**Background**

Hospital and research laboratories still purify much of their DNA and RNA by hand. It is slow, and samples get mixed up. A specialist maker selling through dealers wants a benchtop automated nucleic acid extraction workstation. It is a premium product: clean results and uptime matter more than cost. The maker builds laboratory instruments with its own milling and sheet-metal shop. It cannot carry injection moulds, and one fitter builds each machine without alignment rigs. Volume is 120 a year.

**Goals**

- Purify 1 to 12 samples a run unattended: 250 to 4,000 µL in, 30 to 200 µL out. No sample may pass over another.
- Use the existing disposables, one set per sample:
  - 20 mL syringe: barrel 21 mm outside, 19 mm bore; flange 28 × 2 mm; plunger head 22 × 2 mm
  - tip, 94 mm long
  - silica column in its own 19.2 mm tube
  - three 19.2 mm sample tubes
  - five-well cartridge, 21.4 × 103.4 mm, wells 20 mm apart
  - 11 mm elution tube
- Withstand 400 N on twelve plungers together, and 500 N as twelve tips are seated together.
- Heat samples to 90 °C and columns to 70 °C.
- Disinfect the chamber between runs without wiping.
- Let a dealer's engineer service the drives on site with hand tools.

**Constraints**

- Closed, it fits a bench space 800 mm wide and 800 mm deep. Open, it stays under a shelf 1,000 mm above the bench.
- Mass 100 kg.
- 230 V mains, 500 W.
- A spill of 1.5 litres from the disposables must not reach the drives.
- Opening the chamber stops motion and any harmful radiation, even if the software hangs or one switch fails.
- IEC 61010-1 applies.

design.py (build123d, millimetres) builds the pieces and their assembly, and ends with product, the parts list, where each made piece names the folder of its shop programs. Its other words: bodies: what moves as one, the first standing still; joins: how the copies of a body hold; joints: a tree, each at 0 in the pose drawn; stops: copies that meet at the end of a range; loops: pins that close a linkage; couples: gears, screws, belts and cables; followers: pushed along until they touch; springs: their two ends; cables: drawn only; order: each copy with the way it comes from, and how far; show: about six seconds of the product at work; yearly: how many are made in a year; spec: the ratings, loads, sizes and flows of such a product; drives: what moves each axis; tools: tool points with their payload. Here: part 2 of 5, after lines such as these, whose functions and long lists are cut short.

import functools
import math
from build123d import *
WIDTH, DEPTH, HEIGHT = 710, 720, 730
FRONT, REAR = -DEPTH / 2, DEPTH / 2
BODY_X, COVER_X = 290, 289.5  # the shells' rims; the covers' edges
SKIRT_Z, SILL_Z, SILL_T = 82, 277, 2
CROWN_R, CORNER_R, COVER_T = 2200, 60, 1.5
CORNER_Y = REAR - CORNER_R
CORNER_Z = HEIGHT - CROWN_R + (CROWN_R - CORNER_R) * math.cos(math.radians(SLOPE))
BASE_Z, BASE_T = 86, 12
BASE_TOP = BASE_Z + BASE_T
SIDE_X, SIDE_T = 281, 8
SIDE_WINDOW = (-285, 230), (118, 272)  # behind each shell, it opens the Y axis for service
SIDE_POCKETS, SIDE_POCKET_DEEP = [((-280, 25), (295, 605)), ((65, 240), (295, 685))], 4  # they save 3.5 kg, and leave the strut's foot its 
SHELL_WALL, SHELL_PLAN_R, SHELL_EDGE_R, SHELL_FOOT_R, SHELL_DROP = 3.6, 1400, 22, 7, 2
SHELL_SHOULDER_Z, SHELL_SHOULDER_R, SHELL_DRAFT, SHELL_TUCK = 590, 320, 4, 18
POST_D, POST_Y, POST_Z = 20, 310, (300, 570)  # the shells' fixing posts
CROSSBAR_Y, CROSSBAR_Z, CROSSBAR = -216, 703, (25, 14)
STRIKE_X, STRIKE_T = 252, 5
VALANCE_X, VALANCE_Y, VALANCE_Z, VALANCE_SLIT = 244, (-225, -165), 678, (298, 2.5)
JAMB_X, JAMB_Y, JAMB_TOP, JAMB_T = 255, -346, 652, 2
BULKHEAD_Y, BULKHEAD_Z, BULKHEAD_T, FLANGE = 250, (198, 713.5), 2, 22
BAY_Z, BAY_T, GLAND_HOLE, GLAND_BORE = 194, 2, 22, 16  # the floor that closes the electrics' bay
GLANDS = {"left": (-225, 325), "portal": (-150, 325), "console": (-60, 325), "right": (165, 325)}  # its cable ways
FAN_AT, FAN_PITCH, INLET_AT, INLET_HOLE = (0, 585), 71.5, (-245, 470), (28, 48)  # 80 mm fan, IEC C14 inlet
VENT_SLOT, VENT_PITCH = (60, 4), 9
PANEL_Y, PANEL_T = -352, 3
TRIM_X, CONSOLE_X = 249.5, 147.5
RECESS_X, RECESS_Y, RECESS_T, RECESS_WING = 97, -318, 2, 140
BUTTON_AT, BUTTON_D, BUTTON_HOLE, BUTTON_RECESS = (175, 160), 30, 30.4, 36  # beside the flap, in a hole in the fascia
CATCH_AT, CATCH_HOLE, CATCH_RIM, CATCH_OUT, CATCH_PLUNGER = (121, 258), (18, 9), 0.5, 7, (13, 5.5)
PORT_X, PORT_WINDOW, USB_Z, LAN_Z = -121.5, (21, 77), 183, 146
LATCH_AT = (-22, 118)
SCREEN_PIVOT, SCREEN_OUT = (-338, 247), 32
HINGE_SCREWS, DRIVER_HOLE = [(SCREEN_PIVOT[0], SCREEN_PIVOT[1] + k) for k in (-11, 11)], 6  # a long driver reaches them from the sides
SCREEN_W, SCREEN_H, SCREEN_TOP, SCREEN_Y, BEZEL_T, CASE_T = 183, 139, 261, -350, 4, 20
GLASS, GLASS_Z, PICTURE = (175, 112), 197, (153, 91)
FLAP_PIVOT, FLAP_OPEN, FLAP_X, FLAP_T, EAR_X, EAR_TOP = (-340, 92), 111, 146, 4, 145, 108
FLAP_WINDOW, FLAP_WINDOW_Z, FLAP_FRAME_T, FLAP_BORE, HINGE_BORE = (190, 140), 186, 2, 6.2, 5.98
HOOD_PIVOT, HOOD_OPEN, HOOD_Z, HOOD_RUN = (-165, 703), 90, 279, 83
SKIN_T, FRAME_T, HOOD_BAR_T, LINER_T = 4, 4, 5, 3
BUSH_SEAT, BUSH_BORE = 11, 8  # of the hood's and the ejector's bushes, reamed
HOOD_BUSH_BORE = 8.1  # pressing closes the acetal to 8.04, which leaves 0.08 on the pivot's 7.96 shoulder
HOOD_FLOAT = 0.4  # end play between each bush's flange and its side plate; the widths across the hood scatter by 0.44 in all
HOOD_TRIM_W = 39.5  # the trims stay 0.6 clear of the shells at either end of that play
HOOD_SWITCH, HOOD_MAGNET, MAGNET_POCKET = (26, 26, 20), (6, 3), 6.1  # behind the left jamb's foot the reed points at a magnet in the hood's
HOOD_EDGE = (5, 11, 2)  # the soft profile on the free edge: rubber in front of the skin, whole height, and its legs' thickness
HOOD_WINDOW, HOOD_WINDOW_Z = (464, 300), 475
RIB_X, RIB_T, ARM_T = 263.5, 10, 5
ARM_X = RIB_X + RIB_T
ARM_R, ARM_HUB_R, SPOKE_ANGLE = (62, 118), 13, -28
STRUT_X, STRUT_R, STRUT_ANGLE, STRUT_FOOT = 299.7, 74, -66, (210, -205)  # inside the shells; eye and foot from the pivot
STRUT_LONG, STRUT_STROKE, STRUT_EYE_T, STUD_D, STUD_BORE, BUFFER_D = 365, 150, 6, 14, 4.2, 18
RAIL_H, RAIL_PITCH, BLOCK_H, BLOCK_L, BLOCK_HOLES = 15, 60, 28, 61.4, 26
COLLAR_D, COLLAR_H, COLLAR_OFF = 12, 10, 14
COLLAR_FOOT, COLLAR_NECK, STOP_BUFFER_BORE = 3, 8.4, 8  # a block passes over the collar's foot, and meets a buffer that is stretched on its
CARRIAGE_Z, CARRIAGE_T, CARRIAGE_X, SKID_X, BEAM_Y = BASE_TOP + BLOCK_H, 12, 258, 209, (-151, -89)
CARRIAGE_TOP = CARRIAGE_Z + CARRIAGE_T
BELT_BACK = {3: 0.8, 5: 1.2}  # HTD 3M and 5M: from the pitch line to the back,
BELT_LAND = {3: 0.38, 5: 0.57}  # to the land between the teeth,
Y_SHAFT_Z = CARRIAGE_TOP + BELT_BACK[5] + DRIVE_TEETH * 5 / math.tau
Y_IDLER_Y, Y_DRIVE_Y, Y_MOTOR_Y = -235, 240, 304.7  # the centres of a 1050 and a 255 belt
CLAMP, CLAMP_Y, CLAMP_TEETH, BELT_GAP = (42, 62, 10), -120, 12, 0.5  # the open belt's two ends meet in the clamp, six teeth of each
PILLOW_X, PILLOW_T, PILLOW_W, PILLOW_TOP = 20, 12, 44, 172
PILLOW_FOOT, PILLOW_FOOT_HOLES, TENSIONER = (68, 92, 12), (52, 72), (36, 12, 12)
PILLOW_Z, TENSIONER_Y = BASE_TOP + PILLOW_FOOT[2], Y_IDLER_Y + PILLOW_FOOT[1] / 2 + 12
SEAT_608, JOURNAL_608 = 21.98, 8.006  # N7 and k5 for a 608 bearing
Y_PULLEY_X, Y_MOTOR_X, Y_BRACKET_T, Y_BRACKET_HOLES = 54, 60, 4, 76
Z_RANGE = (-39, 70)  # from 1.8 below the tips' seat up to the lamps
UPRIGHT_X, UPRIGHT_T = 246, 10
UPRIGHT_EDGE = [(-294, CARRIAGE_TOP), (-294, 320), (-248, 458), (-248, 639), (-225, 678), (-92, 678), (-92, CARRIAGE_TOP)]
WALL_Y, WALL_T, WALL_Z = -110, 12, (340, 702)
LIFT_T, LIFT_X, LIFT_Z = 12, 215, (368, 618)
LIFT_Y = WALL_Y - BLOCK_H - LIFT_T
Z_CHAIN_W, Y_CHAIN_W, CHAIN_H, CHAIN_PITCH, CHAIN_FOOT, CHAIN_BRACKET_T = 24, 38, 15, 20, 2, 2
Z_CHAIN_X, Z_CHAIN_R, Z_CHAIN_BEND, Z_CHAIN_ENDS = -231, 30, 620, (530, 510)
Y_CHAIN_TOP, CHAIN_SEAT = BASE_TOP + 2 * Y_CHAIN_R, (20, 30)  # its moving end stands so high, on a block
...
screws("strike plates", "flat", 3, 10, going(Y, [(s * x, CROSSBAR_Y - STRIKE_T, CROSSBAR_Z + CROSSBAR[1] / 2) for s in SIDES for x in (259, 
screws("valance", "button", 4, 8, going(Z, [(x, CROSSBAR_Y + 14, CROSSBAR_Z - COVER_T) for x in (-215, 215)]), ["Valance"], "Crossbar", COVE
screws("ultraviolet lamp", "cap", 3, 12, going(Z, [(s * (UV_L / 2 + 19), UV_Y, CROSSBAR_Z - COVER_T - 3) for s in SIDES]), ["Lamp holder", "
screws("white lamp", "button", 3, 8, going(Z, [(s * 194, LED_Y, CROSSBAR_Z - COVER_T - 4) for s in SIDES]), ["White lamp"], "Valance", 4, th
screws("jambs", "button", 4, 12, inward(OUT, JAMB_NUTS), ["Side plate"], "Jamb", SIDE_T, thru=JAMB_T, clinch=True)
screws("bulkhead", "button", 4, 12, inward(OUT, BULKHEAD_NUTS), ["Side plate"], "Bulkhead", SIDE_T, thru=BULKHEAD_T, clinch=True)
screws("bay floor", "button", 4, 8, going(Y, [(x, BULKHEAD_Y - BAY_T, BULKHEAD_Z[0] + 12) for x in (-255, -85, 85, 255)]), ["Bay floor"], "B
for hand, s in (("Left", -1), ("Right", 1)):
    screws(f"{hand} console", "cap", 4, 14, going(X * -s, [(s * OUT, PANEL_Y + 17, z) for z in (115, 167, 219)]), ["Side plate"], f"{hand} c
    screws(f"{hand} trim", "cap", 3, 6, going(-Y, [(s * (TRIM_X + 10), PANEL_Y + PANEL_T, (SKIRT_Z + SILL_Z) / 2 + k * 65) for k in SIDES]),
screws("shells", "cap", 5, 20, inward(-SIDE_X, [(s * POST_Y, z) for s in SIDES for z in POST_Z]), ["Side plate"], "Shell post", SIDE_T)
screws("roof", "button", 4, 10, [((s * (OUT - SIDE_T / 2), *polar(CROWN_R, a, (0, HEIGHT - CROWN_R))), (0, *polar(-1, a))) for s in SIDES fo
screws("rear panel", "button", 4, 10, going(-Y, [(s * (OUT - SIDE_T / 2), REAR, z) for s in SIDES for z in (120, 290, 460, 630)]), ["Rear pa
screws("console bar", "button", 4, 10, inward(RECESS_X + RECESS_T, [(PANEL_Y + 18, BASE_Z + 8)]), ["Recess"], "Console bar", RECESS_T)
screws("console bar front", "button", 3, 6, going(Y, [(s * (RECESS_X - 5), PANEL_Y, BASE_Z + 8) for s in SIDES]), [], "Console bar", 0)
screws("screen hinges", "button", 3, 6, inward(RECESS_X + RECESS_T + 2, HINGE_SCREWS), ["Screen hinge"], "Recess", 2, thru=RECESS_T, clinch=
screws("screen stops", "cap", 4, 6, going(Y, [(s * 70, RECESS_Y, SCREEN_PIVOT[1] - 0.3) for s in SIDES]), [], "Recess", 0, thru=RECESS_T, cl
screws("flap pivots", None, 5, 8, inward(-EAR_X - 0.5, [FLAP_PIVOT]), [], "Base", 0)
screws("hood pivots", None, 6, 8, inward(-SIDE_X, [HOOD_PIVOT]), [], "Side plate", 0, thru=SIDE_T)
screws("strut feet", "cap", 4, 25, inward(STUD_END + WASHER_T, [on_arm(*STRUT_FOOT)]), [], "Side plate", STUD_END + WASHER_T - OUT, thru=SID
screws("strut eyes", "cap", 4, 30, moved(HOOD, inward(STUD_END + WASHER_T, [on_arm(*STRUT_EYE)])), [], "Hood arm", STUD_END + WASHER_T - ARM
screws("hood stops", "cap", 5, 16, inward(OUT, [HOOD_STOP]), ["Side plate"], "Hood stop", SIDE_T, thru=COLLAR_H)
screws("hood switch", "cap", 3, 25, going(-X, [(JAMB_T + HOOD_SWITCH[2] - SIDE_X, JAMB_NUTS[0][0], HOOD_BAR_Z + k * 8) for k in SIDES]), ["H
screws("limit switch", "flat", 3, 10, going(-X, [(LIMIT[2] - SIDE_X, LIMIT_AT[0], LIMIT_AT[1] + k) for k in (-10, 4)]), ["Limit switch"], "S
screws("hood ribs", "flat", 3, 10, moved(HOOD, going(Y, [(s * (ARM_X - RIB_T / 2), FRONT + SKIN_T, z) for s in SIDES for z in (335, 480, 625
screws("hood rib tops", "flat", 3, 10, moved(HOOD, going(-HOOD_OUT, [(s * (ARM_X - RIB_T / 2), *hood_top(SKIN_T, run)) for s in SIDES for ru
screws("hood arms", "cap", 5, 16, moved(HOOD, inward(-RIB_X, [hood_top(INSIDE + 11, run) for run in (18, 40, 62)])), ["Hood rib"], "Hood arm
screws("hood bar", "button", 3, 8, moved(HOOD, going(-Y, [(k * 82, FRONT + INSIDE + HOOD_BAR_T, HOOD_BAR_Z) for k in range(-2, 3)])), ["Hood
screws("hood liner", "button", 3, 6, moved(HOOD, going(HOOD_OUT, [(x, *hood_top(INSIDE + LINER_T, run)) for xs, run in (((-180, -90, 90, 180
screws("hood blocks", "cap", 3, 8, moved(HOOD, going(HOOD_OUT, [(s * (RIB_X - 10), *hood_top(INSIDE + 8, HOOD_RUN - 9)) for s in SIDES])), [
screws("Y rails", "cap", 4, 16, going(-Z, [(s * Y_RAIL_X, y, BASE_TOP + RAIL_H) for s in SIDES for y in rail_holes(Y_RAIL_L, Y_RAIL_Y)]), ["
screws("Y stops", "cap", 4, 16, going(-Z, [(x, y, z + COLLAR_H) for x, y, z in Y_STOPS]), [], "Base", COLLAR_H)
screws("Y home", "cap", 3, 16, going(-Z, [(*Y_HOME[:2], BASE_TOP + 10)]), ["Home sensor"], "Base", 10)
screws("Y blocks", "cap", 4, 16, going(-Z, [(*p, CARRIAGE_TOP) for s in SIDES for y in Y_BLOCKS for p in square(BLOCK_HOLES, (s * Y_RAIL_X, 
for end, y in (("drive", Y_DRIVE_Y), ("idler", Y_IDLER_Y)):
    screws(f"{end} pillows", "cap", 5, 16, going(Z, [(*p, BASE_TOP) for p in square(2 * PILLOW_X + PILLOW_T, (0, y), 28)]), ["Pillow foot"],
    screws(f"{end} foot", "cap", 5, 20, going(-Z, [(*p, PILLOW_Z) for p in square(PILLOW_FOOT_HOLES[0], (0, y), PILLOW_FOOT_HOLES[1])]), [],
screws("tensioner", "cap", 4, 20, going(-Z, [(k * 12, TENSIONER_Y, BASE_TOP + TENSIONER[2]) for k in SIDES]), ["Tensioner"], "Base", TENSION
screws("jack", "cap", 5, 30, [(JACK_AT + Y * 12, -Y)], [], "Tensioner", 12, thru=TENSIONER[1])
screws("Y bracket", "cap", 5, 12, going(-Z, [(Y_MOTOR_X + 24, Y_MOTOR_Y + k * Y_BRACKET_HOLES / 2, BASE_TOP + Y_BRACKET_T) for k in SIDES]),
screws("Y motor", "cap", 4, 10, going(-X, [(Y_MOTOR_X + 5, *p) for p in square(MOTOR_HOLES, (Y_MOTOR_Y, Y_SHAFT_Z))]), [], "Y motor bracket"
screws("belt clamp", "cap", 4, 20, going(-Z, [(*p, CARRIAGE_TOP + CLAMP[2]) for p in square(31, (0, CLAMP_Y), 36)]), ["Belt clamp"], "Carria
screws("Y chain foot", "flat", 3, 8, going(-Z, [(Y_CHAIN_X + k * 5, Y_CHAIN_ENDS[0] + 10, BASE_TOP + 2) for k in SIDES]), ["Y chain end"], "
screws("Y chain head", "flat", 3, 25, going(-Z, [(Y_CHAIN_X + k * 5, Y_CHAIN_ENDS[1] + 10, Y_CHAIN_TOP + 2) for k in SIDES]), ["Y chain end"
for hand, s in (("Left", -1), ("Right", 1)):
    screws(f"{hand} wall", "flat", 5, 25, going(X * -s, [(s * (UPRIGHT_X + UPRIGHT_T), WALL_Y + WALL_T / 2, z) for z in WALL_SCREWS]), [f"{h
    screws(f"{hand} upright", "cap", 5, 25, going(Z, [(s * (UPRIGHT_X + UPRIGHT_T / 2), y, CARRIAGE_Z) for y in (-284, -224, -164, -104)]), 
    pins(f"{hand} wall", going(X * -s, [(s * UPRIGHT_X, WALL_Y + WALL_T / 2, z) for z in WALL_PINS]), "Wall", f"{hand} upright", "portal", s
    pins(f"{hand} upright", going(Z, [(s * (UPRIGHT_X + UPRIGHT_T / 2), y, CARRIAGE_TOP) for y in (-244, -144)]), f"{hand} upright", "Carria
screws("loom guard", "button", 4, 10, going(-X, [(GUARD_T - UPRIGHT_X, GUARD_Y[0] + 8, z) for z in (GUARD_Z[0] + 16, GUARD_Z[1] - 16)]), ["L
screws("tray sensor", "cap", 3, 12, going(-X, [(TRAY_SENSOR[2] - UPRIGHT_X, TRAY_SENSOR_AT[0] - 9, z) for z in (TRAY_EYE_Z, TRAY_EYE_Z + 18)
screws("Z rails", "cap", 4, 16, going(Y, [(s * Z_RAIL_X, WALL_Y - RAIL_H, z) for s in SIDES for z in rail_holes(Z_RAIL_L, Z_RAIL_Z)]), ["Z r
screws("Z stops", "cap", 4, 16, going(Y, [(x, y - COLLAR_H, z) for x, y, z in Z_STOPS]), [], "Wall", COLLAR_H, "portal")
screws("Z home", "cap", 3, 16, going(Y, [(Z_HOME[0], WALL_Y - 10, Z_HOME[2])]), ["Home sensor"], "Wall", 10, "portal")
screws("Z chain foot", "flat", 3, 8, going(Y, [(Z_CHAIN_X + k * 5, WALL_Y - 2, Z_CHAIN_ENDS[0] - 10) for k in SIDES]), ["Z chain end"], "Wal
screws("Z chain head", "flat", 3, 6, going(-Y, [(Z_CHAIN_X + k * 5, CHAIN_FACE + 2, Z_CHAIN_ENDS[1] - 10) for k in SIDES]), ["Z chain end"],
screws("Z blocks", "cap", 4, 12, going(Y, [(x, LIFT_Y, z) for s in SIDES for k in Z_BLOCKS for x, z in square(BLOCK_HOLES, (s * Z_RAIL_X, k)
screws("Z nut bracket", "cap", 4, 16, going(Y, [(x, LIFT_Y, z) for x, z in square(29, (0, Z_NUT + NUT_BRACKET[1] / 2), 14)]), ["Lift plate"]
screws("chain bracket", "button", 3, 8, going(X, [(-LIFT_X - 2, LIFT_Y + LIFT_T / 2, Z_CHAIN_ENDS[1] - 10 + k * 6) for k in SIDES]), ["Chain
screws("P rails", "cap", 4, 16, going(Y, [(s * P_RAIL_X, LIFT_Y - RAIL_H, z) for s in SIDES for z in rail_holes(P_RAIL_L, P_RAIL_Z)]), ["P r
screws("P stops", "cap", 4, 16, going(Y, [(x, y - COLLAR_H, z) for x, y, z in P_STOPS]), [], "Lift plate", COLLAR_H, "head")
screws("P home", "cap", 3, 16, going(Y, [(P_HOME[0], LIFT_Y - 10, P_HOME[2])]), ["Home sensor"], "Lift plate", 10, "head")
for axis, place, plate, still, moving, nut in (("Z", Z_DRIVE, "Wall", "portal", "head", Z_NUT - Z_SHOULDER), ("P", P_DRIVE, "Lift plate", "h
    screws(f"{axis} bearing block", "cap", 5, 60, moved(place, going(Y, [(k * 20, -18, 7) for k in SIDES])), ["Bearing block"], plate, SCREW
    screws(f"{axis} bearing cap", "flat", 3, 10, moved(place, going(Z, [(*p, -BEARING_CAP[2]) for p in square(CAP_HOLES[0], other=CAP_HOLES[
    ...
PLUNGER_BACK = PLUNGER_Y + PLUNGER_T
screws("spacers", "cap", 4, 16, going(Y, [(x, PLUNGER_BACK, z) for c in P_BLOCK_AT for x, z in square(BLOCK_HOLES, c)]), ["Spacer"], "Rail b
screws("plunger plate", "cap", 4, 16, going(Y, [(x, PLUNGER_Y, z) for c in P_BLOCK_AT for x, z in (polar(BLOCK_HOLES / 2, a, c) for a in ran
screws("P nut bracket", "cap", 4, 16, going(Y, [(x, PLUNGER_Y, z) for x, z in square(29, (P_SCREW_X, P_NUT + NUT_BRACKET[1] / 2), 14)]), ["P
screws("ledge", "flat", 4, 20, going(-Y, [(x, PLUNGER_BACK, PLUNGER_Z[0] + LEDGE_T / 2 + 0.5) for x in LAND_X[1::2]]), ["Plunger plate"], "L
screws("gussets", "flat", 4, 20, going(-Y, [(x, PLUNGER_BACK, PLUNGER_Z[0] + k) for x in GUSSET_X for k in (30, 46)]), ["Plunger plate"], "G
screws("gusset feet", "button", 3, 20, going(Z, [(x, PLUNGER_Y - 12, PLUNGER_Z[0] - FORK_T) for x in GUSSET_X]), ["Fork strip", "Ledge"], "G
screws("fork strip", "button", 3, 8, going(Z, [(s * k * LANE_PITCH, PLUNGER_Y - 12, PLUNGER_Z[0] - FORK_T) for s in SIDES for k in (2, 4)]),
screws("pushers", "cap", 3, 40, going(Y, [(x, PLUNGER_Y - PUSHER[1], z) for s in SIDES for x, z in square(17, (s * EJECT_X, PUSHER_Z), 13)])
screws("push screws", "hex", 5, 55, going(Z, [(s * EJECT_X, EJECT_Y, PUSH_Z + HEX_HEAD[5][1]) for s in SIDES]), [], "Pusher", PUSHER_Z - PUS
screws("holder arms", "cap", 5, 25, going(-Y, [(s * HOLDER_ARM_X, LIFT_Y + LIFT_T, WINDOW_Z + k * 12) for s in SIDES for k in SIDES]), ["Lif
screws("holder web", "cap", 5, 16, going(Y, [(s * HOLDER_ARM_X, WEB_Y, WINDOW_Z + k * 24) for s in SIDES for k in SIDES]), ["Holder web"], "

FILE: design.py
for name, z in zip(("Lower bar", "Upper bar"), GRIP_Z):
    screws(name, "button", 4, 30, going(Y, [(x, HOLDER_Y, z) for x in LAND_X]), [name], "Holder web", BAR_T, "head", GRIP_DEEP, GRIP_D, thru=WEB_T, lift=SPOOL_L)
    pins(name, going(Y, [(s * BAR_PIN_X, WEB_Y, z + BAR_PIN_UP) for s in SIDES]), "Holder web", name, "head", 12, 6, slot=X)
screws("keeper", "flat", 3, 8, going(-Z, [(x, WEB_Y - 10, UPPER_Z[1] + KEEPER_T) for x in LAND_X]), ["Keeper"], "Upper bar", KEEPER_T, "head")
screws("sleeves", "cap", 3, 16, going(-Z, [(x, WEB_Y + 2, LOWER_Z[0]) for x in LANE_X]), ["Ejector bar"], "Sleeve", LOWER_Z[0] - SLEEVE_Z[1], "ejector", 3.5)
screws("ejector posts", "cap", 4, 20, going(Z, [(s * EJECT_X, EJECT_Y, EJECTOR_END_Z) for s in SIDES]), ["Ejector bar"], "Ejector post", LOWER_Z[0] - POST_SEAT - EJECTOR_END_Z, "ejector", 4.5)

# deck and electrics
screws("deck posts", "cap", 5, 25, going(Z, [(*p, BASE_Z) for p in DECK_POSTS]), ["Base"], "Deck post", BASE_T)
for end, posts in (("front", DECK_POSTS[:2]), ("rear", DECK_POSTS[2:])):
    screws(f"deck {end}", "flat", 5, 20, going(-Z, [(*p, DECK_TOP) for p in posts]), ["Deck"], "Deck post", DECK_T)
screws("cheeks", "cap", 5, 20, going(Z, [(s * (DECK_X - CHEEK_T / 2), y, DECK_Z) for s in SIDES for y in (-290, -145, 0)]), ["Deck"], "Cheek", DECK_T)
pins("cheeks", going(-Z, [(s * (DECK_X - CHEEK_T / 2), y, DECK_TOP) for s in SIDES for y in (-270, -20)]), "Deck", "Cheek", slot=Y)
pins("rack", going(-Z, [(*p, RACK_TOP - RACK_T) for p in DOWELS]), "Cheek", proud=6)
for piece, y in zip(("Heater block", "Column block"), HEATER_Y):
    screws(piece, "cap", 4, 50, going(-Z, [(s * HEATER_SCREW_X, y, HEATER_Z + HEATER[2]) for s in SIDES]), [piece], "Deck", HEATER_Z + HEATER[2] - DECK_TOP, sunk=27, thru=DECK_T)
screws("rack ribs", "flat", 3, 16, going(-Z, [(x, y, RACK_TOP) for y in RACK_RIB_Y for x in LAND_X[::2]]), ["Tube rack"], "Rack rib", RACK_T)
screws("tray feet", "flat", 4, 20, going(-Z, [(*p, RACK_TOP) for p in TRAY_FEET]), ["Cartridge tray"], "Tray foot", RACK_T)
TRAY_FACE = BULKHEAD_Y + BULKHEAD_T
BOARD_POSTS = [(BOARD_AT[0] - x, BOARD_AT[1] + y) for x, y in BOARD_HOLES]
screws("supply", "button", 4, 6, going(Y, [(x, BULKHEAD_Y, z) for x, z in square(150, SUPPLY_AT, 50)]), ["Bulkhead"], "Power supply", BULKHEAD_T, thru=5)
screws("drivers", "button", 4, 8, going(-Y, [(x, TRAY_FACE + 3, DRIVER_Z + k * 56) for x in DRIVER_X for k in SIDES]), ["Stepper driver"], "Bulkhead", 3, thru=BULKHEAD_T, clinch=True)
screws("fuse", "button", 4, 8, going(-Y, [(FUSE_AT[0], TRAY_FACE + 3, FUSE_AT[1] + k * 30) for k in SIDES]), ["Drive fuse"], "Bulkhead", 3, thru=BULKHEAD_T, clinch=True)
screws("relay", "button", 4, 8, going(-Y, [(RELAY_AT[0], TRAY_FACE + 3, RELAY_AT[1] + k * 34) for k in SIDES]), ["Safety relay"], "Bulkhead", 3, thru=BULKHEAD_T, clinch=True)
screws("ballast", "button", 4, 8, going(-Y, [(BALLAST_AT[0], TRAY_FACE + 3, BALLAST_AT[1] + k * 54) for k in SIDES]), ["Ballast"], "Bulkhead", 3, thru=BULKHEAD_T, clinch=True)
screws("standoffs", None, 3, 4, going(-Y, [(x, TRAY_FACE, z) for x, z in BOARD_POSTS]), [], "Bulkhead", 0, thru=BULKHEAD_T, clinch=True)
screws("board", "button", 3, 6, going(-Y, [(x, TRAY_FACE + STANDOFF + BOARD_T, z) for x, z in BOARD_POSTS]), [], "Standoff", BOARD_T, thru=STANDOFF + BULKHEAD_T)
ROOF_EARTH_OUT = Vector(0, *polar(1, math.degrees(math.acos(ROOF_EARTH[1] / (CROWN_R - COVER_T)))))
EARTH_STUDS = [  # on which piece, where, which way, and where the lug points; welded to bare aluminium and masked
    ("Bulkhead", (INLET_AT[0] + 13, TRAY_FACE, INLET_AT[1] - 50), Y, -X), ("Rear panel", (INLET_AT[0] + 50, REAR - COVER_T, INLET_AT[1]), -Y, -X),
    *[("Bulkhead", (s * BOND_X, TRAY_FACE, SIDE_EARTH[1]), Y, X * s) for s in SIDES], ("Bulkhead", (ROOF_EARTH[0], TRAY_FACE, BOND_Z), Y, X),
    ("Roof", Vector(ROOF_EARTH[0], 0, HEIGHT - CROWN_R) + ROOF_EARTH_OUT * (CROWN_R - COVER_T), -ROOF_EARTH_OUT, X)]
screws("earth", "button", 4, 8, [(Vector(BASE_EARTH) + Z * 1.5, -Z)], [], "Base", 1.5)
screws("side earths", "button", 4, 8, inward(1.5 - SIDE_X, [SIDE_EARTH]), [], "Side plate", 1.5, thru=SIDE_T)
screws("fan", "button", 4, 10, going(-Y, [(x, REAR, z) for x, z in square(FAN_PITCH, FAN_AT)]), ["Rear panel"], "Fan", COVER_T, thru=25)


# ---------------------------------------------------------------- cabinet
def shell_body(wall, rim=BODY_X):
    """A side shell's outside, or with its wall the room in it: a bowed panel with a round shoulder, a rolled edge and a tucked-in foot."""
    out, axis, low = WIDTH / 2 - wall, WIDTH / 2 - SHELL_PLAN_R, SKIRT_Z - 40
    shoulder = polar(SHELL_SHOULDER_R - wall, 35, (WIDTH / 2 - SHELL_SHOULDER_R, SHELL_SHOULDER_Z))
    start, slant = BODY_X - 30, math.tan(math.radians(SHELL_DRAFT))
    with BuildPart(mode=Mode.PRIVATE) as body:
        with BuildSketch(profile(start)):
            with Locations((0, -SHELL_DROP)):
                add(side_outline(wall - 30 * slant, low))
        extrude(amount=WIDTH / 2 - start + 5, taper=SHELL_DRAFT)
        with BuildSketch(Plane.XZ):
            with BuildLine():
                Polyline(shoulder, (200, shoulder[1]), (200, low - 10), (out, low - 10), (out, SHELL_SHOULDER_Z))
                RadiusArc((out, SHELL_SHOULDER_Z), shoulder, wall - SHELL_SHOULDER_R)
            make_face()
        bow = revolve(axis=Axis((axis, 0, 0), Z), revolution_arc=40, mode=Mode.PRIVATE)
        add(bow.rotate(Axis((axis, 0, 0), Z), -20), mode=Mode.INTERSECT)
        panel = [f for f in body.faces() if f.normal_at().X > 0.8]
        rolled = [e for f in panel for e in f.edges() if sum(e in g.edges() for g in panel) == 1 and e.center().Z > SKIRT_Z]
        fillet(rolled, SHELL_EDGE_R - wall)
        foot = Plane((BODY_X, 0, SKIRT_Z), z_dir=(-math.sin(math.radians(SHELL_TUCK)), 0, math.cos(math.radians(SHELL_TUCK)))).offset(wall)
        split(bisect_by=foot)
        fillet([e for e in body.faces().filter_by(foot)[0].edges() if e.center().X > start + 1], SHELL_FOOT_R - wall)
        split(bisect_by=profile(rim))
    return body.part


def make_shell():
    with BuildPart() as shell:
        add(shell_body(0))
        add(shell_body(SHELL_WALL, BODY_X - 2), mode=Mode.SUBTRACT)
    return shell.part


POST_MITRE = math.degrees(math.asin(POST_Y / (SHELL_PLAN_R - SHELL_WALL)))
POST_L = WIDTH / 2 - SHELL_PLAN_R + math.sqrt((SHELL_PLAN_R - SHELL_WALL) ** 2 - POST_Y**2) - SIDE_X - SIDE_T - 0.1


def make_shell_post():
    with BuildPart() as post:
        Cylinder(POST_D / 2, POST_L + 5, align=FROM_FOOT)
        split(bisect_by=Plane((0, 0, POST_L), z_dir=Vector(math.tan(math.radians(POST_MITRE)), 0, 1)), keep=Keep.BOTTOM)
        screw_holes(post, "Shell post")
    return post.part


def make_base():
    edge = PANEL_Y + PANEL_T
    with BuildPart() as base:
        with BuildSketch(level(BASE_Z)):
            patch((-SIDE_X, SIDE_X), (edge, REAR - COVER_T))
            patch((-EAR_X - 0.5, EAR_X + 0.5), (edge - 10, RECESS_Y + 19), 4.5, Mode.SUBTRACT)  # room for the recess and the flap's ears
            for s in SIDES:
                patch((s * (SIDE_X - 7), s * (SIDE_X + 7)), (edge - 10, PANEL_Y + FLANGE + 5), 4.5, Mode.SUBTRACT)
        extrude(amount=BASE_T)
        screw_holes(base, "Base")
    return base.part


def make_side_plate():
    with BuildPart() as plate:
        with BuildSketch(profile(SIDE_X)):
            add(side_outline(COVER_T, BASE_Z - 2))
            patch((FRONT, CROSSBAR_Y), (SILL_Z, HEIGHT), mode=Mode.SUBTRACT)
            with BuildSketch(mode=Mode.PRIVATE) as under_hood:
                add(side_outline(SKIN_T + FRAME_T + 2, BASE_Z))
                patch((JAMB_Y, CROSSBAR_Y), (SILL_Z, HEIGHT), mode=Mode.INTERSECT)
            add(under_hood.sketch)
            patch((FRONT, PANEL_Y), (0, SILL_Z), mode=Mode.SUBTRACT)
            patch(*SIDE_WINDOW, 25, Mode.SUBTRACT)
            with Locations(*HINGE_SCREWS):
                Circle(SIDE_T / 2, mode=Mode.SUBTRACT)
            with BuildLine(mode=Mode.PRIVATE):
                swing = CenterArc(HOOD_PIVOT, STRUT_R, STRUT_ANGLE + 3, -HOOD_OPEN - 6)
            SlotArc(swing, STUD_D + 3, mode=Mode.SUBTRACT)  # the strut's eye pin swings here
        extrude(amount=SIDE_T)
        screw_holes(plate, "Side plate")
        break_edges(plate, "Side plate", SIDE_T)
        with BuildSketch(profile(OUT)):
            for pocket in SIDE_POCKETS:
                patch(*pocket, 10)
        extrude(amount=-SIDE_POCKET_DEEP, mode=Mode.SUBTRACT)
    return plate.part


ROOF_Y = (CROSSBAR_Y, CORNER_Y + 7)
ROOF_ANGLES = [90 - math.degrees(math.asin(y / CROWN_R)) for y in ROOF_Y]


def make_roof():
    with BuildPart() as roof:
        with BuildSketch(profile(-COVER_X)):
            with BuildLine():
                arcs = [CenterArc((0, HEIGHT - CROWN_R), r, ROOF_ANGLES[1], ROOF_ANGLES[0] - ROOF_ANGLES[1]) for r in (CROWN_R, CROWN_R - COVER_T)]
                for end in (0, 1):
                    Line(arcs[0] @ end, arcs[1] @ end)
            make_face()
        extrude(amount=2 * COVER_X)
        screw_holes(roof, "Roof")
        break_edges(roof, "Roof", COVER_T)
    return roof.part


def make_rear_panel():
    with BuildPart() as panel:
        with BuildSketch(profile(-COVER_X)):
            add(mirror(hood_section(0, COVER_T, SKIRT_Z, 0.5), Plane.YZ, mode=Mode.PRIVATE))
        extrude(amount=2 * COVER_X)
        with BuildSketch(facing(REAR)):
            with Locations(FAN_AT):
                with GridLocations(1, VENT_PITCH, 1, 7):
                    SlotOverall(*VENT_SLOT)
            with Locations((60, 235)):
                with GridLocations(VENT_SLOT[0] + 15, VENT_PITCH, 4, 6):
                    SlotOverall(*VENT_SLOT)
            with Locations(INLET_AT):
                Rectangle(*INLET_HOLE)
        extrude(amount=COVER_T, mode=Mode.SUBTRACT)
        screw_holes(panel, "Rear panel")
        break_edges(panel, "Rear panel", COVER_T)
    return panel.part


def make_bulkhead():
    x, y = SIDE_X - BULKHEAD_T / 2, BULKHEAD_Y + BULKHEAD_T / 2
    with BuildPart() as wall:
        with BuildSketch(level(BULKHEAD_Z[0])):
            add(strip([(-x, BULKHEAD_Y + FLANGE), (-x, y), (x, y), (x, BULKHEAD_Y + FLANGE)], BULKHEAD_T, BULKHEAD_T))
        extrude(amount=BULKHEAD_Z[1] - BULKHEAD_Z[0])
        with BuildSketch(facing(BULKHEAD_Y + BULKHEAD_T)):
            with Locations(GROMMET_AT):
                Circle(9)
        extrude(amount=BULKHEAD_T, mode=Mode.SUBTRACT)
        for s in SIDES:
            block((s * (SIDE_X - 6), s * SIDE_X), (BULKHEAD_Y, REAR), (BULKHEAD_Z[1] - 3, HEIGHT), Mode.SUBTRACT)  # the roof falls toward the rear
        screw_holes(wall, "Bulkhead")
    return wall.part


def make_bay_floor():
    """With the bulkhead it parts the mains and the fan's air from the work chamber."""
    front, rear, z = BULKHEAD_Y - BAY_T / 2, REAR - COVER_T - 0.5 - BAY_T / 2, BAY_Z + BAY_T / 2
    with BuildPart() as floor:
        with BuildSketch(profile(0)):
            add(strip([(front, BAY_Z + 26), (front, z), (rear, z), (rear, BAY_Z + 14)], BAY_T, BAY_T))
        extrude(amount=SIDE_X - 0.5, both=True)
        with BuildSketch(level(BAY_Z)):
            with Locations(*GLANDS.values()):
                Circle(GLAND_HOLE / 2)
        extrude(amount=BAY_T, mode=Mode.SUBTRACT)
        screw_holes(floor, "Bay floor")
    return floor.part


def make_crossbar():
    with BuildPart() as bar:
        block((-SIDE_X, SIDE_X), (CROSSBAR_Y, CROSSBAR_Y + CROSSBAR[0]), (CROSSBAR_Z, CROSSBAR_Z + CROSSBAR[1]))
        screw_holes(bar, "Crossbar")
    return bar.part


def make_strike_plate():
    with BuildPart() as plate:
        with BuildSketch():
            RectangleRounded(SIDE_X - STRIKE_X - 1, CROSSBAR[1], 1)
        extrude(amount=STRIKE_T)
        screw_holes(plate, "Strike plate")
    return plate.part


def make_valance():
    y, z = VALANCE_Y[0] + COVER_T / 2, CROSSBAR_Z - COVER_T / 2
    with BuildPart() as valance:
        with BuildSketch(profile(-VALANCE_X)):
            add(strip([(y, VALANCE_Z), (y, z), (VALANCE_Y[1], z)], COVER_T, COVER_T))
        extrude(amount=2 * VALANCE_X)
        with BuildSketch(facing(VALANCE_Y[0] + COVER_T)):
            with Locations((0, CROSSBAR_Z - 7)):
                SlotOverall(*VALANCE_SLIT)
        extrude(amount=COVER_T, mode=Mode.SUBTRACT)
        screw_holes(valance, "Valance")
        break_edges(valance, "Valance", COVER_T)
    return valance.part


def make_jamb():
    """Of aluminium, so that the hood switch feels its magnet through it."""
    inner, outer, y = JAMB_X + JAMB_T / 2, SIDE_X - JAMB_T / 2, JAMB_Y + JAMB_T / 2
    with BuildPart() as jamb:
        with BuildSketch(level(SILL_Z)):
            add(strip([(inner, JAMB_Y + 11), (inner, y), (outer, y), (outer, JAMB_Y + FLANGE)], JAMB_T, JAMB_T))
        extrude(amount=JAMB_TOP - SILL_Z)
        screw_holes(jamb, "Jamb")
    return jamb.part


# ---------------------------------------------------------------- console, screen and flap
def console_cutouts(s, barbs=0):
    if s > 0:
        with Locations(BUTTON_AT):
            Circle(BUTTON_HOLE / 2)
        with Locations(CATCH_AT):
            Rectangle(CATCH_HOLE[0] + barbs, CATCH_HOLE[1])


def console_panel(s, name):
    x, y = s * (SIDE_X - PANEL_T / 2), PANEL_Y + PANEL_T / 2
    with BuildPart() as panel:
        with BuildSketch(level(SKIRT_Z)):
            add(strip([(s * (RECESS_X + 1), y), (x, y), (x, PANEL_Y + FLANGE + 3)], PANEL_T, PANEL_T))
        extrude(amount=SILL_Z - SILL_T - SKIRT_Z)
        with BuildSketch(facing(PANEL_Y + PANEL_T)):
            patch((0, s * CONSOLE_X), (0, BASE_Z))
            patch((s * (EAR_X - 3.5), s * CONSOLE_X), (0, EAR_TOP + 3))  # the flap's ear passes here
            console_cutouts(s, 1.2)
            if s < 0:
                with Locations((PORT_X, (USB_Z + LAN_Z) / 2)):
                    RectangleRounded(*PORT_WINDOW, 1.5)
        extrude(amount=PANEL_T, mode=Mode.SUBTRACT)
        with BuildSketch(profile(s * SIDE_X)):
            with Locations(*HINGE_SCREWS):
                Circle(DRIVER_HOLE / 2)
        extrude(amount=-s * PANEL_T, mode=Mode.SUBTRACT)
        screw_holes(panel, name)
    return panel.part


def make_left_console_panel():
    return console_panel(-1, "Left console panel")


def make_right_console_panel():
    return console_panel(1, "Right console panel")


def make_recess():
    x, wing, back = RECESS_X + RECESS_T / 2, PANEL_Y + PANEL_T + RECESS_T / 2, RECESS_Y + RECESS_T / 2
    with BuildPart() as recess:
        with BuildSketch(level(BASE_Z)):
            add(strip([(-RECESS_WING, wing), (-x, wing), (-x, back), (x, back), (x, wing), (RECESS_WING, wing)], RECESS_T, RECESS_T))
        extrude(amount=SILL_Z - SILL_T - BASE_Z)
        with BuildSketch(facing(RECESS_Y + RECESS_T)):
            console_cutouts(1)
            with Locations((PORT_X, USB_Z)):
                Rectangle(9, 18)
            with Locations((PORT_X, LAN_Z)):
                Rectangle(15, 17)
            with Locations(LATCH_AT):
                Rectangle(*CATCH_HOLE)
            with Locations((0, RECESS_CABLE_Z)):
                Circle(9)
        extrude(amount=RECESS_Y - FRONT, mode=Mode.SUBTRACT)
        with BuildSketch(profile(0)):
            with Locations(SCREEN_PIVOT):
                Circle(3.5)
        extrude(amount=RECESS_X + RECESS_T, both=True, mode=Mode.SUBTRACT)
        screw_holes(recess, "Recess")
    return recess.part


def make_sill():
    with BuildPart() as sill:
        with BuildSketch(level(SILL_Z - SILL_T)) as plan:
            patch((-SIDE_X, SIDE_X), (PANEL_Y, RECESS_Y + RECESS_T))
            for s in SIDES:
                patch((s * (DECK_X + 5), s * (JAMB_X + 8)), (JAMB_Y + 9, 0), 3, Mode.SUBTRACT)  # the portal's uprights run in here
        extrude(amount=SILL_T)
        break_edges(sill, "Sill", SILL_T, but=SILL_Z - SILL_T)  # its underside is welded to the panels
    return sill.part


def make_console_bar():
    with BuildPart() as bar:
        block((-RECESS_X, RECESS_X), (PANEL_Y, PANEL_Y + 32), (BASE_Z, BASE_Z + 16))
        screw_holes(bar, "Console bar")
    return bar.part


def make_left_fascia():
    with BuildPart() as fascia:
        with BuildSketch():
            Rectangle(TRIM_X - CONSOLE_X - 0.5, SILL_Z - SKIRT_Z)
        extrude(amount=PANEL_Y - FRONT)
    return fascia.part


def make_right_fascia():
    """The power button stands in its hole, on the panel behind."""
    with BuildPart() as fascia:
        add(make_left_fascia())
        with Locations((BUTTON_AT[0] - (TRIM_X + CONSOLE_X - 0.5) / 2, BUTTON_AT[1] - MIDDLE_Z, 0)):
            Cylinder(BUTTON_RECESS / 2, PANEL_Y - FRONT, align=FROM_FOOT, mode=Mode.SUBTRACT)
    return fascia.part


def make_corner_trim():
    with BuildPart() as trim:
        with BuildSketch():
            Rectangle(COVER_X - TRIM_X, SILL_Z - SKIRT_Z)
        extrude(amount=PANEL_Y - FRONT)
        screw_holes(trim, "Corner trim")
    return trim.part


def make_screen_case():
    face = SCREEN_Y + BEZEL_T
    with BuildPart() as case:
        with BuildSketch(facing(face + CASE_T)):
            patch((-SCREEN_W / 2, SCREEN_W / 2), (SCREEN_TOP - SCREEN_H, SCREEN_TOP), 2)
            with Locations((0, SCREEN_CABLE_Z)):
                Circle(8, mode=Mode.SUBTRACT)
        extrude(amount=CASE_T)
        with BuildSketch(facing(face)):
            with Locations((0, GLASS_Z)):
                RectangleRounded(GLASS[0] - 7, GLASS[1] - 4, 6.5)
        extrude(amount=4 - CASE_T, mode=Mode.SUBTRACT)
        with BuildSketch(profile(-SCREEN_W / 2), profile(SCREEN_W / 2 - 13)):
            with Locations(SCREEN_PIVOT):
                Circle(HINGE_BORE / 2)  # reamed for the hinges' knurled shafts
        extrude(amount=13, mode=Mode.SUBTRACT)
    return case.part


def make_bezel():
    with BuildPart() as bezel:
        with BuildSketch(facing(SCREEN_Y + BEZEL_T)):
            patch((-SCREEN_W / 2, SCREEN_W / 2), (SCREEN_TOP - SCREEN_H, SCREEN_TOP), 2)
            with Locations((0, GLASS_Z)):
                RectangleRounded(*GLASS, 1, mode=Mode.SUBTRACT)
        extrude(amount=BEZEL_T)
    return bezel.part


def make_flap():
    with BuildPart() as flap:
        with BuildSketch(facing(FRONT + FLAP_T)):
            patch((-FLAP_X, FLAP_X), (SKIRT_Z, SILL_Z), 1)
        extrude(amount=FLAP_T)
    return flap.part


def make_flap_frame():
    t, (y, z), lug, tip = FLAP_FRAME_T, FLAP_PIVOT, 30, 4
    face, edge = FRONT + FLAP_T, EAR_X - 2 * t
    stop = math.degrees(math.acos((PANEL_Y + PANEL_T + tip - y) / lug)) - FLAP_OPEN  # open, the lug bears on the back of the console
    with BuildPart() as frame:
        with BuildSketch(level(z - 8)):
            add(strip([(t / 2 - EAR_X, y), (t / 2 - EAR_X, face + t / 2), (EAR_X - t / 2, face + t / 2), (EAR_X - t / 2, y)], t, t))
        extrude(amount=EAR_TOP - z + 8)
        with BuildSketch(profile(0)):
            Polygon((face + 3 * t, EAR_TOP), (y, z + 8), (y, EAR_TOP), align=None)
        extrude(amount=EAR_X, both=True, mode=Mode.SUBTRACT)
        with BuildSketch(facing(face + t)):
            patch((-edge, edge), (z - 8, SILL_Z - 4))
            with Locations((0, FLAP_WINDOW_Z)):
                RectangleRounded(*FLAP_WINDOW, 6, mode=Mode.SUBTRACT)
        extrude(amount=t)
        with BuildSketch(profile(-EAR_X), profile(EAR_X - t)):
            end = polar(lug, stop, FLAP_PIVOT)
            Polygon((y, z - 8), polar(tip, stop - 90, end), polar(tip, stop + 90, end), (y, z + 8), align=None)
            with Locations(end):
                Circle(tip)
        extrude(amount=t)
        with BuildSketch(profile(0)):
            with Locations(FLAP_PIVOT):
                Circle(FLAP_BORE / 2)
        extrude(amount=EAR_X, both=True, mode=Mode.SUBTRACT)
        break_edges(frame, "Flap frame", t, but=EAR_TOP)  # the ears' tops lie in the bend
    return frame.part


# ---------------------------------------------------------------- hood
def make_hood_skin():
    with BuildPart() as skin:
        with BuildSketch(profile(0)):
            add(hood_section(0, SKIN_T, HOOD_Z + HOOD_EDGE[0]))
        extrude(amount=TRIM_X - 0.5, both=True)
    return skin.part


def make_hood_trim():
    with BuildPart() as trim:
        with BuildSketch(profile(0)):
            add(hood_section(0, SKIN_T, HOOD_Z + HOOD_EDGE[0]))
        extrude(amount=HOOD_TRIM_W)
        fillet(trim.edges().filter_by(Axis.Y).group_by(Axis.Z)[0], 2)  # the open hood's corners
        break_edges(trim, "Hood trim", SKIN_T)
    return trim.part


def make_hood_edge():
    """It is glued over the free edge of the skin and the trims."""
    deep, high, leg = HOOD_EDGE
    with BuildPart() as edge:
        with BuildSketch(profile(0)):
            patch((FRONT - leg, FRONT + SKIN_T + leg), (HOOD_Z, HOOD_Z + high), 1.5)
            patch((FRONT, FRONT + SKIN_T), (HOOD_Z + deep, HOOD_Z + high + 1), mode=Mode.SUBTRACT)
        extrude(amount=TRIM_X + HOOD_TRIM_W, both=True)
    return edge.part


def make_hood_frame():
    with BuildPart() as frame:
        with BuildSketch(profile(0)):
            add(hood_section(SKIN_T, FRAME_T, HOOD_Z + 12))
        extrude(amount=ARM_X, both=True)
        with BuildSketch(facing(FRONT)):
            with Locations((0, HOOD_WINDOW_Z)):
                RectangleRounded(*HOOD_WINDOW, 10)
        extrude(amount=-SKIN_T - FRAME_T, mode=Mode.SUBTRACT)
        screw_holes(frame, "Hood frame")
        break_edges(frame, "Hood frame", FRAME_T)
    return frame.part


def make_hood_rib():
    foot, end, deep = HOOD_BAR_Z + 11, HOOD_RUN - 4, INSIDE + 21
    with BuildPart() as rib:
        with BuildSketch(profile(0)):
            with BuildLine():
                Polyline((FRONT + INSIDE, CORNER_Z), (FRONT + INSIDE, foot), (JAMB_Y, foot), (JAMB_Y, JAMB_TOP))
                RadiusArc((JAMB_Y, JAMB_TOP), hood_top(deep, 0), 50)
                Polyline(hood_top(deep, 0), hood_top(deep, end), hood_top(INSIDE, end), hood_top(INSIDE, 0))
                RadiusArc(hood_top(INSIDE, 0), (FRONT + INSIDE, CORNER_Z), INSIDE - CORNER_R)
            make_face()
        extrude(amount=RIB_T)
        screw_holes(rib, "Hood rib")
        break_edges(rib, "Hood rib", RIB_T)
    return rib.part


def make_hood_arm():
    """A gooseneck: it swings the hood clear of the crossbar."""
    inner, outer = ARM_R
    edge = lambda r, s: polar(r, SPOKE_ANGLE + s * math.degrees(math.asin(ARM_HUB_R / r)), HOOD_PIVOT)
    hub = [polar(ARM_HUB_R, SPOKE_ANGLE + a, HOOD_PIVOT) for a in (90, 180, 270)]
    with BuildPart() as arm:
        with BuildSketch(profile(0)) as outline:
            with BuildLine():
                Line(edge(outer, 1), hub[0])
                ThreePointArc(*hub)
                Line(hub[2], edge(inner, -1))
                ThreePointArc(edge(inner, -1), on_arm(0, -inner), on_arm(-inner, 0))
                Polyline(on_arm(-inner, 0), hood_top(INSIDE + 1, HOOD_RUN - 4), hood_top(INSIDE + 1, -2))
                ThreePointArc(hood_top(INSIDE + 1, -2), on_arm(-92, -92), on_arm(0, -outer))
                RadiusArc(on_arm(0, -outer), edge(outer, 1), -outer)
            make_face()
            fillet(nearest(outline, edge(outer, 1)), 20)
            fillet(nearest(outline, edge(inner, -1)), 3)
            with Locations(HOOD_PIVOT):
                Circle(BUSH_SEAT / 2, mode=Mode.SUBTRACT)
        extrude(amount=ARM_T)
        screw_holes(arm, "Hood arm")
    return arm.part

def make_hood_bar():
    with BuildPart() as bar:
        with BuildSketch(facing(FRONT + INSIDE + HOOD_BAR_T)):
            patch((-ARM_X, ARM_X), (HOOD_BAR_Z - 9, HOOD_BAR_Z + 9), 1)
        extrude(amount=HOOD_BAR_T)
        with Locations(at(MAGNET_AT, -Y)):
            Cylinder(MAGNET_POCKET / 2, HOOD_MAGNET[1], align=FROM_FOOT, mode=Mode.SUBTRACT)
        screw_holes(bar, "Hood bar")
        break_edges(bar, "Hood bar", HOOD_BAR_T)
    return bar.part


def make_hood_liner():
    with BuildPart() as liner:
        with BuildSketch():
            RectangleRounded(2 * VALANCE_X - 2, 54, 2)
        extrude(amount=LINER_T)
        screw_holes(liner, "Hood liner")
    return liner.part


def make_hood_block():
    with BuildPart() as stop:
        Box(18, 16, 8, align=FROM_FOOT)
        screw_holes(stop, "Hood block")
    return stop.part


def make_hood_bush():
    flange = SIDE_X - ARM_X - ARM_T - HOOD_FLOAT
    bore, seat = HOOD_BUSH_BORE / 2, BUSH_SEAT / 2 + 0.03
    return turned((bore, 0), (seat - 0.4, 0), (seat, 0.4), (seat, ARM_T), (9, ARM_T), (9, ARM_T + flange), (bore, ARM_T + flange))


def make_hood_stop():
    with BuildPart() as stop:
        add(turned((0, 0), (COLLAR_D / 2, 0), (COLLAR_D / 2, COLLAR_H - 0.5), (COLLAR_D / 2 - 0.5, COLLAR_H), (0, COLLAR_H)))
        screw_holes(stop, "Hood stop")
    return stop.part


def strut_pin(start):
    """A stepped pin from the face at x = start: its screw clamps the wide foot, and the strut's eye turns on the journal."""
    end, r, bore, journal = STUD_END - start, STUD_D / 2, STUD_BORE / 2, 2.99
    shoulder = end - STRUT_EYE_T - 0.4
    return turned((bore, 0), (r - 0.3, 0), (r, 0.3), (r, shoulder - 2), (r - 2, shoulder), (journal, shoulder), (journal, end - 0.2), (journal - 0.2, end), (bore, end))


def make_strut_foot_pin():
    return strut_pin(OUT)


def make_strut_eye_pin():
    return strut_pin(ARM_X + ARM_T)


def make_stop_collar():
    """Its screw clamps the wide foot, which takes the moment of a stalled drive."""
    bore, foot, neck = CLEAR[4] / 2, COLLAR_D / 2, COLLAR_NECK / 2
    return turned((bore, 0), (foot, 0), (foot, COLLAR_FOOT - 0.3), (foot - 0.3, COLLAR_FOOT), (neck, COLLAR_FOOT), (neck, COLLAR_H - 0.5), (neck - 0.5, COLLAR_H), (bore, COLLAR_H))


# ---------------------------------------------------------------- Y axis
def make_carriage():
    with BuildPart() as carriage:
        with BuildSketch(level(CARRIAGE_Z)) as plan:
            patch((-CARRIAGE_X, CARRIAGE_X), (UPRIGHT_EDGE[0][0], BEAM_Y[1]), 4)
            patch((-SKID_X, SKID_X), (FRONT, BEAM_Y[0]), 12, Mode.SUBTRACT)
        extrude(amount=CARRIAGE_T)
        screw_holes(carriage, "Carriage")
    return carriage.part


def make_pillow():
    """Its bearing goes in from z = 0."""
    with BuildPart() as pillow:
        with BuildSketch() as outline:
            patch((-PILLOW_W / 2, PILLOW_W / 2), (PILLOW_Z - Y_SHAFT_Z, PILLOW_TOP - Y_SHAFT_Z))
            fillet(outline.vertices().group_by(Axis.Y)[-1], 10)
            Circle(9, mode=Mode.SUBTRACT)
        extrude(amount=PILLOW_T)
        Cylinder(SEAT_608 / 2, 7, align=FROM_FOOT, mode=Mode.SUBTRACT)
        Cone(SEAT_608 / 2 + 0.4, SEAT_608 / 2, 0.4, align=FROM_FOOT, mode=Mode.SUBTRACT)
        screw_holes(pillow, "Pillow")
    return pillow.part


def make_pillow_foot():
    """It carries a shaft's two pillows, and is screwed down from above."""
    with BuildPart() as foot:
        with BuildSketch():
            RectangleRounded(*PILLOW_FOOT[:2], 3)
            with Locations(*square(PILLOW_FOOT_HOLES[0], other=PILLOW_FOOT_HOLES[1])):
                SlotCenterToCenter(5, CLEAR[5], rotation=90, mode=Mode.SUBTRACT)  # the idler slides to tighten the belt
        extrude(amount=PILLOW_FOOT[2])
        screw_holes(foot, "Pillow foot")
    return foot.part


def make_tensioner():
    with BuildPart() as tensioner:
        Box(*TENSIONER, align=FROM_FOOT)
        screw_holes(tensioner, "Tensioner")
    return tensioner.part


def make_chain_seat():
    with BuildPart() as seat:
        Box(*CHAIN_SEAT, Y_CHAIN_TOP - CARRIAGE_TOP, align=FROM_FOOT)
        screw_holes(seat, "Chain seat")
    return seat.part


def y_shaft(reach):
    """10 between the bearings, 8 k5 in them, with flats for the pulleys' set screws."""
    with BuildPart() as shaft:
        left = -PILLOW_X - 8
        r = JOURNAL_608 / 2
        add(turned((0, left), (r - 0.5, left), (r, left + 0.5), (r, -PILLOW_X), (5, -PILLOW_X), (5, PILLOW_X), (r, PILLOW_X), (r, reach - 0.5), (r - 0.5, reach), (0, reach)))
        block((4.5, 6), (-6, 6), (9, 18), Mode.SUBTRACT)
        if reach > Y_PULLEY_X - 1:
            block((3.5, 6), (-6, 6), (Y_PULLEY_X - 9, reach), Mode.SUBTRACT)
    return shaft.part


def make_countershaft():
    return y_shaft(Y_PULLEY_X)


def make_idler_shaft():
    return y_shaft(PILLOW_X + 8)


def make_y_motor_bracket():
    t = Y_BRACKET_T
    with BuildPart() as bracket:
        with BuildSketch(facing(Y_MOTOR_Y)):
            add(strip([(Y_MOTOR_X - t / 2, Y_SHAFT_Z + 31), (Y_MOTOR_X - t / 2, BASE_TOP + t / 2), (Y_MOTOR_X + 36, BASE_TOP + t / 2)], t, t))
        extrude(amount=31, both=True)
        with BuildSketch(level(BASE_TOP)):
            with Locations((Y_MOTOR_X + 24, Y_MOTOR_Y)):
                RectangleRounded(24, Y_BRACKET_HOLES + 22, 4)  # its screws stand clear of the motor
        extrude(amount=t)
        with BuildSketch(profile(Y_MOTOR_X)):
            with Locations((Y_MOTOR_Y, Y_SHAFT_Z)):
                Circle(MOTOR_PILOT / 2 + 0.2)
        extrude(amount=-t, mode=Mode.SUBTRACT)
        with BuildSketch(level(BASE_TOP)):
            with Locations(*[(p.X, p.Y) for p, _ in SCREWS["Y bracket"]["spots"]]):
                SlotCenterToCenter(4, 5.5, rotation=90)  # it slides to tighten the belt
        extrude(amount=t, mode=Mode.SUBTRACT)
        screw_holes(bracket, "Y motor bracket")
    return bracket.part


def make_belt_clamp():
    """Its grooves take the teeth of the belt's two ends, and the ribs between them press the belt on the carriage."""
    land = BELT_BACK[5] + BELT_LAND[5]
    with BuildPart() as clamp:
        Box(*CLAMP, align=FROM_FOOT)
        block((-7.75, 7.75), (-CLAMP[1] / 2, CLAMP[1] / 2), (0, land - 0.2), Mode.SUBTRACT)
        with BuildSketch():
            with GridLocations(1, 5, 1, CLAMP_TEETH):
                SlotCenterToCenter(15.5, 3.5)
        extrude(amount=4, mode=Mode.SUBTRACT)
        screw_holes(clamp, "Belt clamp")
    return clamp.part


# ---------------------------------------------------------------- portal
def upright(x, name):
    with BuildPart() as plate:
        with BuildSketch(profile(x)):
            Polygon(*UPRIGHT_EDGE, align=None)
            with Locations((-170, 215)):
                RectangleRounded(90, 90, 15, mode=Mode.SUBTRACT)
        extrude(amount=UPRIGHT_T)
        screw_holes(plate, name)
    return plate.part


def make_left_upright():
    return upright(-UPRIGHT_X - UPRIGHT_T, "Left upright")


def make_right_upright():
    return upright(UPRIGHT_X, "Right upright")


def make_loom_guard():
    x, y = GUARD_T / 2 - UPRIGHT_X, GUARD_Y[1] - GUARD_T / 2
    with BuildPart() as guard:
        with BuildSketch(level(GUARD_Z[0])):
            add(strip([(x, GUARD_Y[0]), (x, y), (-UPRIGHT_X - UPRIGHT_T, y)], GUARD_T, GUARD_T))
        extrude(amount=GUARD_Z[1] - GUARD_Z[0])
        screw_holes(guard, "Loom guard")
    return guard.part


def make_wall():
    with BuildPart() as wall:
        with BuildSketch(facing(WALL_Y + WALL_T)):
            patch((-UPRIGHT_X, UPRIGHT_X), WALL_Z)
            patch((-23, 23), (Z_NUT + Z_RANGE[0] - 4, Z_SHOULDER - 3.5), 3.5, Mode.SUBTRACT)  # the nut's bracket runs here
            with Locations(WALL_PORT):
                SlotOverall(40, 16, rotation=90, mode=Mode.SUBTRACT)  # for the head's cables
            with Locations((Z_HOME[0], SENSOR_PORT_Z)):
                Circle(5, mode=Mode.SUBTRACT)
        extrude(amount=WALL_T)
        screw_holes(wall, "Wall")
    return wall.part


def make_bearing_block():
    with BuildPart() as housing:
        block((-25.5, 25.5), (-18, SCREW_OFF), (CAP_GAP, BEARING_STACK))
        Cylinder(SEAT_7000 / 2, BEARING_STACK, align=FROM_FOOT, mode=Mode.SUBTRACT)  # H7 for two 7000 bearings, back to back
        with Locations((0, 0, CAP_GAP)):
            Cone(SEAT_7000 / 2 + 0.4, SEAT_7000 / 2, 0.4, align=FROM_FOOT, mode=Mode.SUBTRACT)
        screw_holes(housing, "Bearing block")
    return housing.part


def make_bearing_cap():
    """From below it clamps the bearings' outer rings against the motor plate."""
    with BuildPart() as cap:
        with BuildSketch():
            RectangleRounded(*BEARING_CAP[:2], 4)
            Circle(RING_BORE / 2, mode=Mode.SUBTRACT)
        extrude(amount=BEARING_CAP[2])
        screw_holes(cap, "Bearing cap")
    return cap.part


def make_foot_block():
    with BuildPart() as housing:
        block((-24, 24), (-15, SCREW_OFF), (-12, 0))
        Cylinder(9, 30, mode=Mode.SUBTRACT)
        Cylinder(SEAT_608 / 2, 14, mode=Mode.SUBTRACT)
        with Locations((0, 0, -0.2)):
            Cone(SEAT_608 / 2, SEAT_608 / 2 + 0.4, 0.4, mode=Mode.SUBTRACT)
        screw_holes(housing, "Foot block")
    return housing.part


def make_motor_plate():
    with BuildPart() as plate:
        with BuildSketch():
            patch((1 - DRIVE_COVER_X - P_SCREW_X, DRIVE_COVER_X - 1 - P_SCREW_X), (-28, SCREW_OFF - 0.5), 2)
            Circle(RING_BORE / 2, mode=Mode.SUBTRACT)  # its rim is the shoulder for the bearings' outer rings
            with Locations((-MOTOR_OFF, 0)):
                Circle(MOTOR_PILOT / 2 + 0.7, mode=Mode.SUBTRACT)  # the motor shifts to tighten the belt
        extrude(amount=MOTOR_PLATE_T)
        screw_holes(plate, "Motor plate")
    return plate.part


def nut_bracket(ys, name):
    w, h = NUT_BRACKET
    with BuildPart() as bracket:
        block((-w / 2, w / 2), ys, (0, h))
        Cylinder(NUT_D / 2 + 0.25, h, align=FROM_FOOT, mode=Mode.SUBTRACT)
        Cone(NUT_D / 2 + 0.75, NUT_D / 2 + 0.25, 0.5, align=FROM_FOOT, mode=Mode.SUBTRACT)
        screw_holes(bracket, name)
    return bracket.part


def make_z_nut_bracket():
    return nut_bracket((-18, SCREW_OFF + WALL_T + BLOCK_H), "Z nut bracket")


def make_p_nut_bracket():
    return nut_bracket((SCREW_OFF - BLOCK_H - SPACER_T, 18), "P nut bracket")


# ---------------------------------------------------------------- head
def make_lift_plate():
    with BuildPart() as plate:
        with BuildSketch(facing(LIFT_Y + LIFT_T)):
            patch((-LIFT_X, LIFT_X), LIFT_Z, 3)
            with Locations(LIFT_PORT):
                SlotOverall(36, 16, rotation=90, mode=Mode.SUBTRACT)
        extrude(amount=LIFT_T)
        screw_holes(plate, "Lift plate")
    return plate.part


def make_chain_bracket():
    x, y = -LIFT_X - 1, CHAIN_FACE - 1
    with BuildPart() as bracket:
        with BuildSketch(level(Z_CHAIN_ENDS[1] - 22)):
            add(strip([(x, LIFT_Y + LIFT_T), (x, y), (Z_CHAIN_X - Z_CHAIN_W / 2 + 1, y)], CHAIN_BRACKET_T, CHAIN_BRACKET_T))
        extrude(amount=22)
        screw_holes(bracket, "Chain bracket")
    return bracket.part


def make_drive_cover():
    t, (rim, top), back = DRIVE_COVER_T, DRIVE_COVER_Z, LIFT_Y - 0.5
    x, y, z = DRIVE_COVER_X - t / 2, DRIVE_COVER_Y + t / 2, top - t / 2
    with BuildPart() as cover:
        with BuildSketch(facing(back)):
            add(strip([(-x, rim), (-x, z), (x, z), (x, rim)], t, t))
        extrude(amount=back - DRIVE_COVER_Y - 2 * t)
        with BuildSketch(profile(0)):
            add(strip([(y, rim), (y, z), (back, z)], t, t))
        extrude(amount=DRIVE_COVER_X - 3 * t, both=True)
        with BuildSketch(facing(DRIVE_COVER_Y + t)):
            with Locations((0, rim)):
                RectangleRounded(14, 10, 2)
        extrude(amount=t, mode=Mode.SUBTRACT)
        screw_holes(cover, "Drive cover")
    return cover.part


def make_spacer():
    with BuildPart() as spacer:
        with BuildSketch():
            RectangleRounded(SPACER, SPACER, 2)
        extrude(amount=SPACER_T)
        screw_holes(spacer, "Spacer")
    return spacer.part


def make_plunger_plate():
    with BuildPart() as plate:
        with BuildSketch(facing(PLUNGER_BACK)) as outline:
            patch((-PLUNGER_X, PLUNGER_X), PLUNGER_Z)
            patch((-APRON_X, APRON_X), (APRON_Z, PLUNGER_Z[0]))
            fillet(nearest(outline, *[(s * APRON_X, z) for s in SIDES for z in (APRON_Z, PLUNGER_Z[0])]), 5)
            with Locations(*[p for c in P_BLOCK_AT for p in square(BLOCK_HOLES, c)], *[(P_SCREW_X + s * 22, 528) for s in SIDES]):
                Circle(KEY_HOLE / 2, mode=Mode.SUBTRACT)  # a key reaches the blocks' screws through these
        extrude(amount=PLUNGER_T)
        screw_holes(plate, "Plunger plate")
    return plate.part
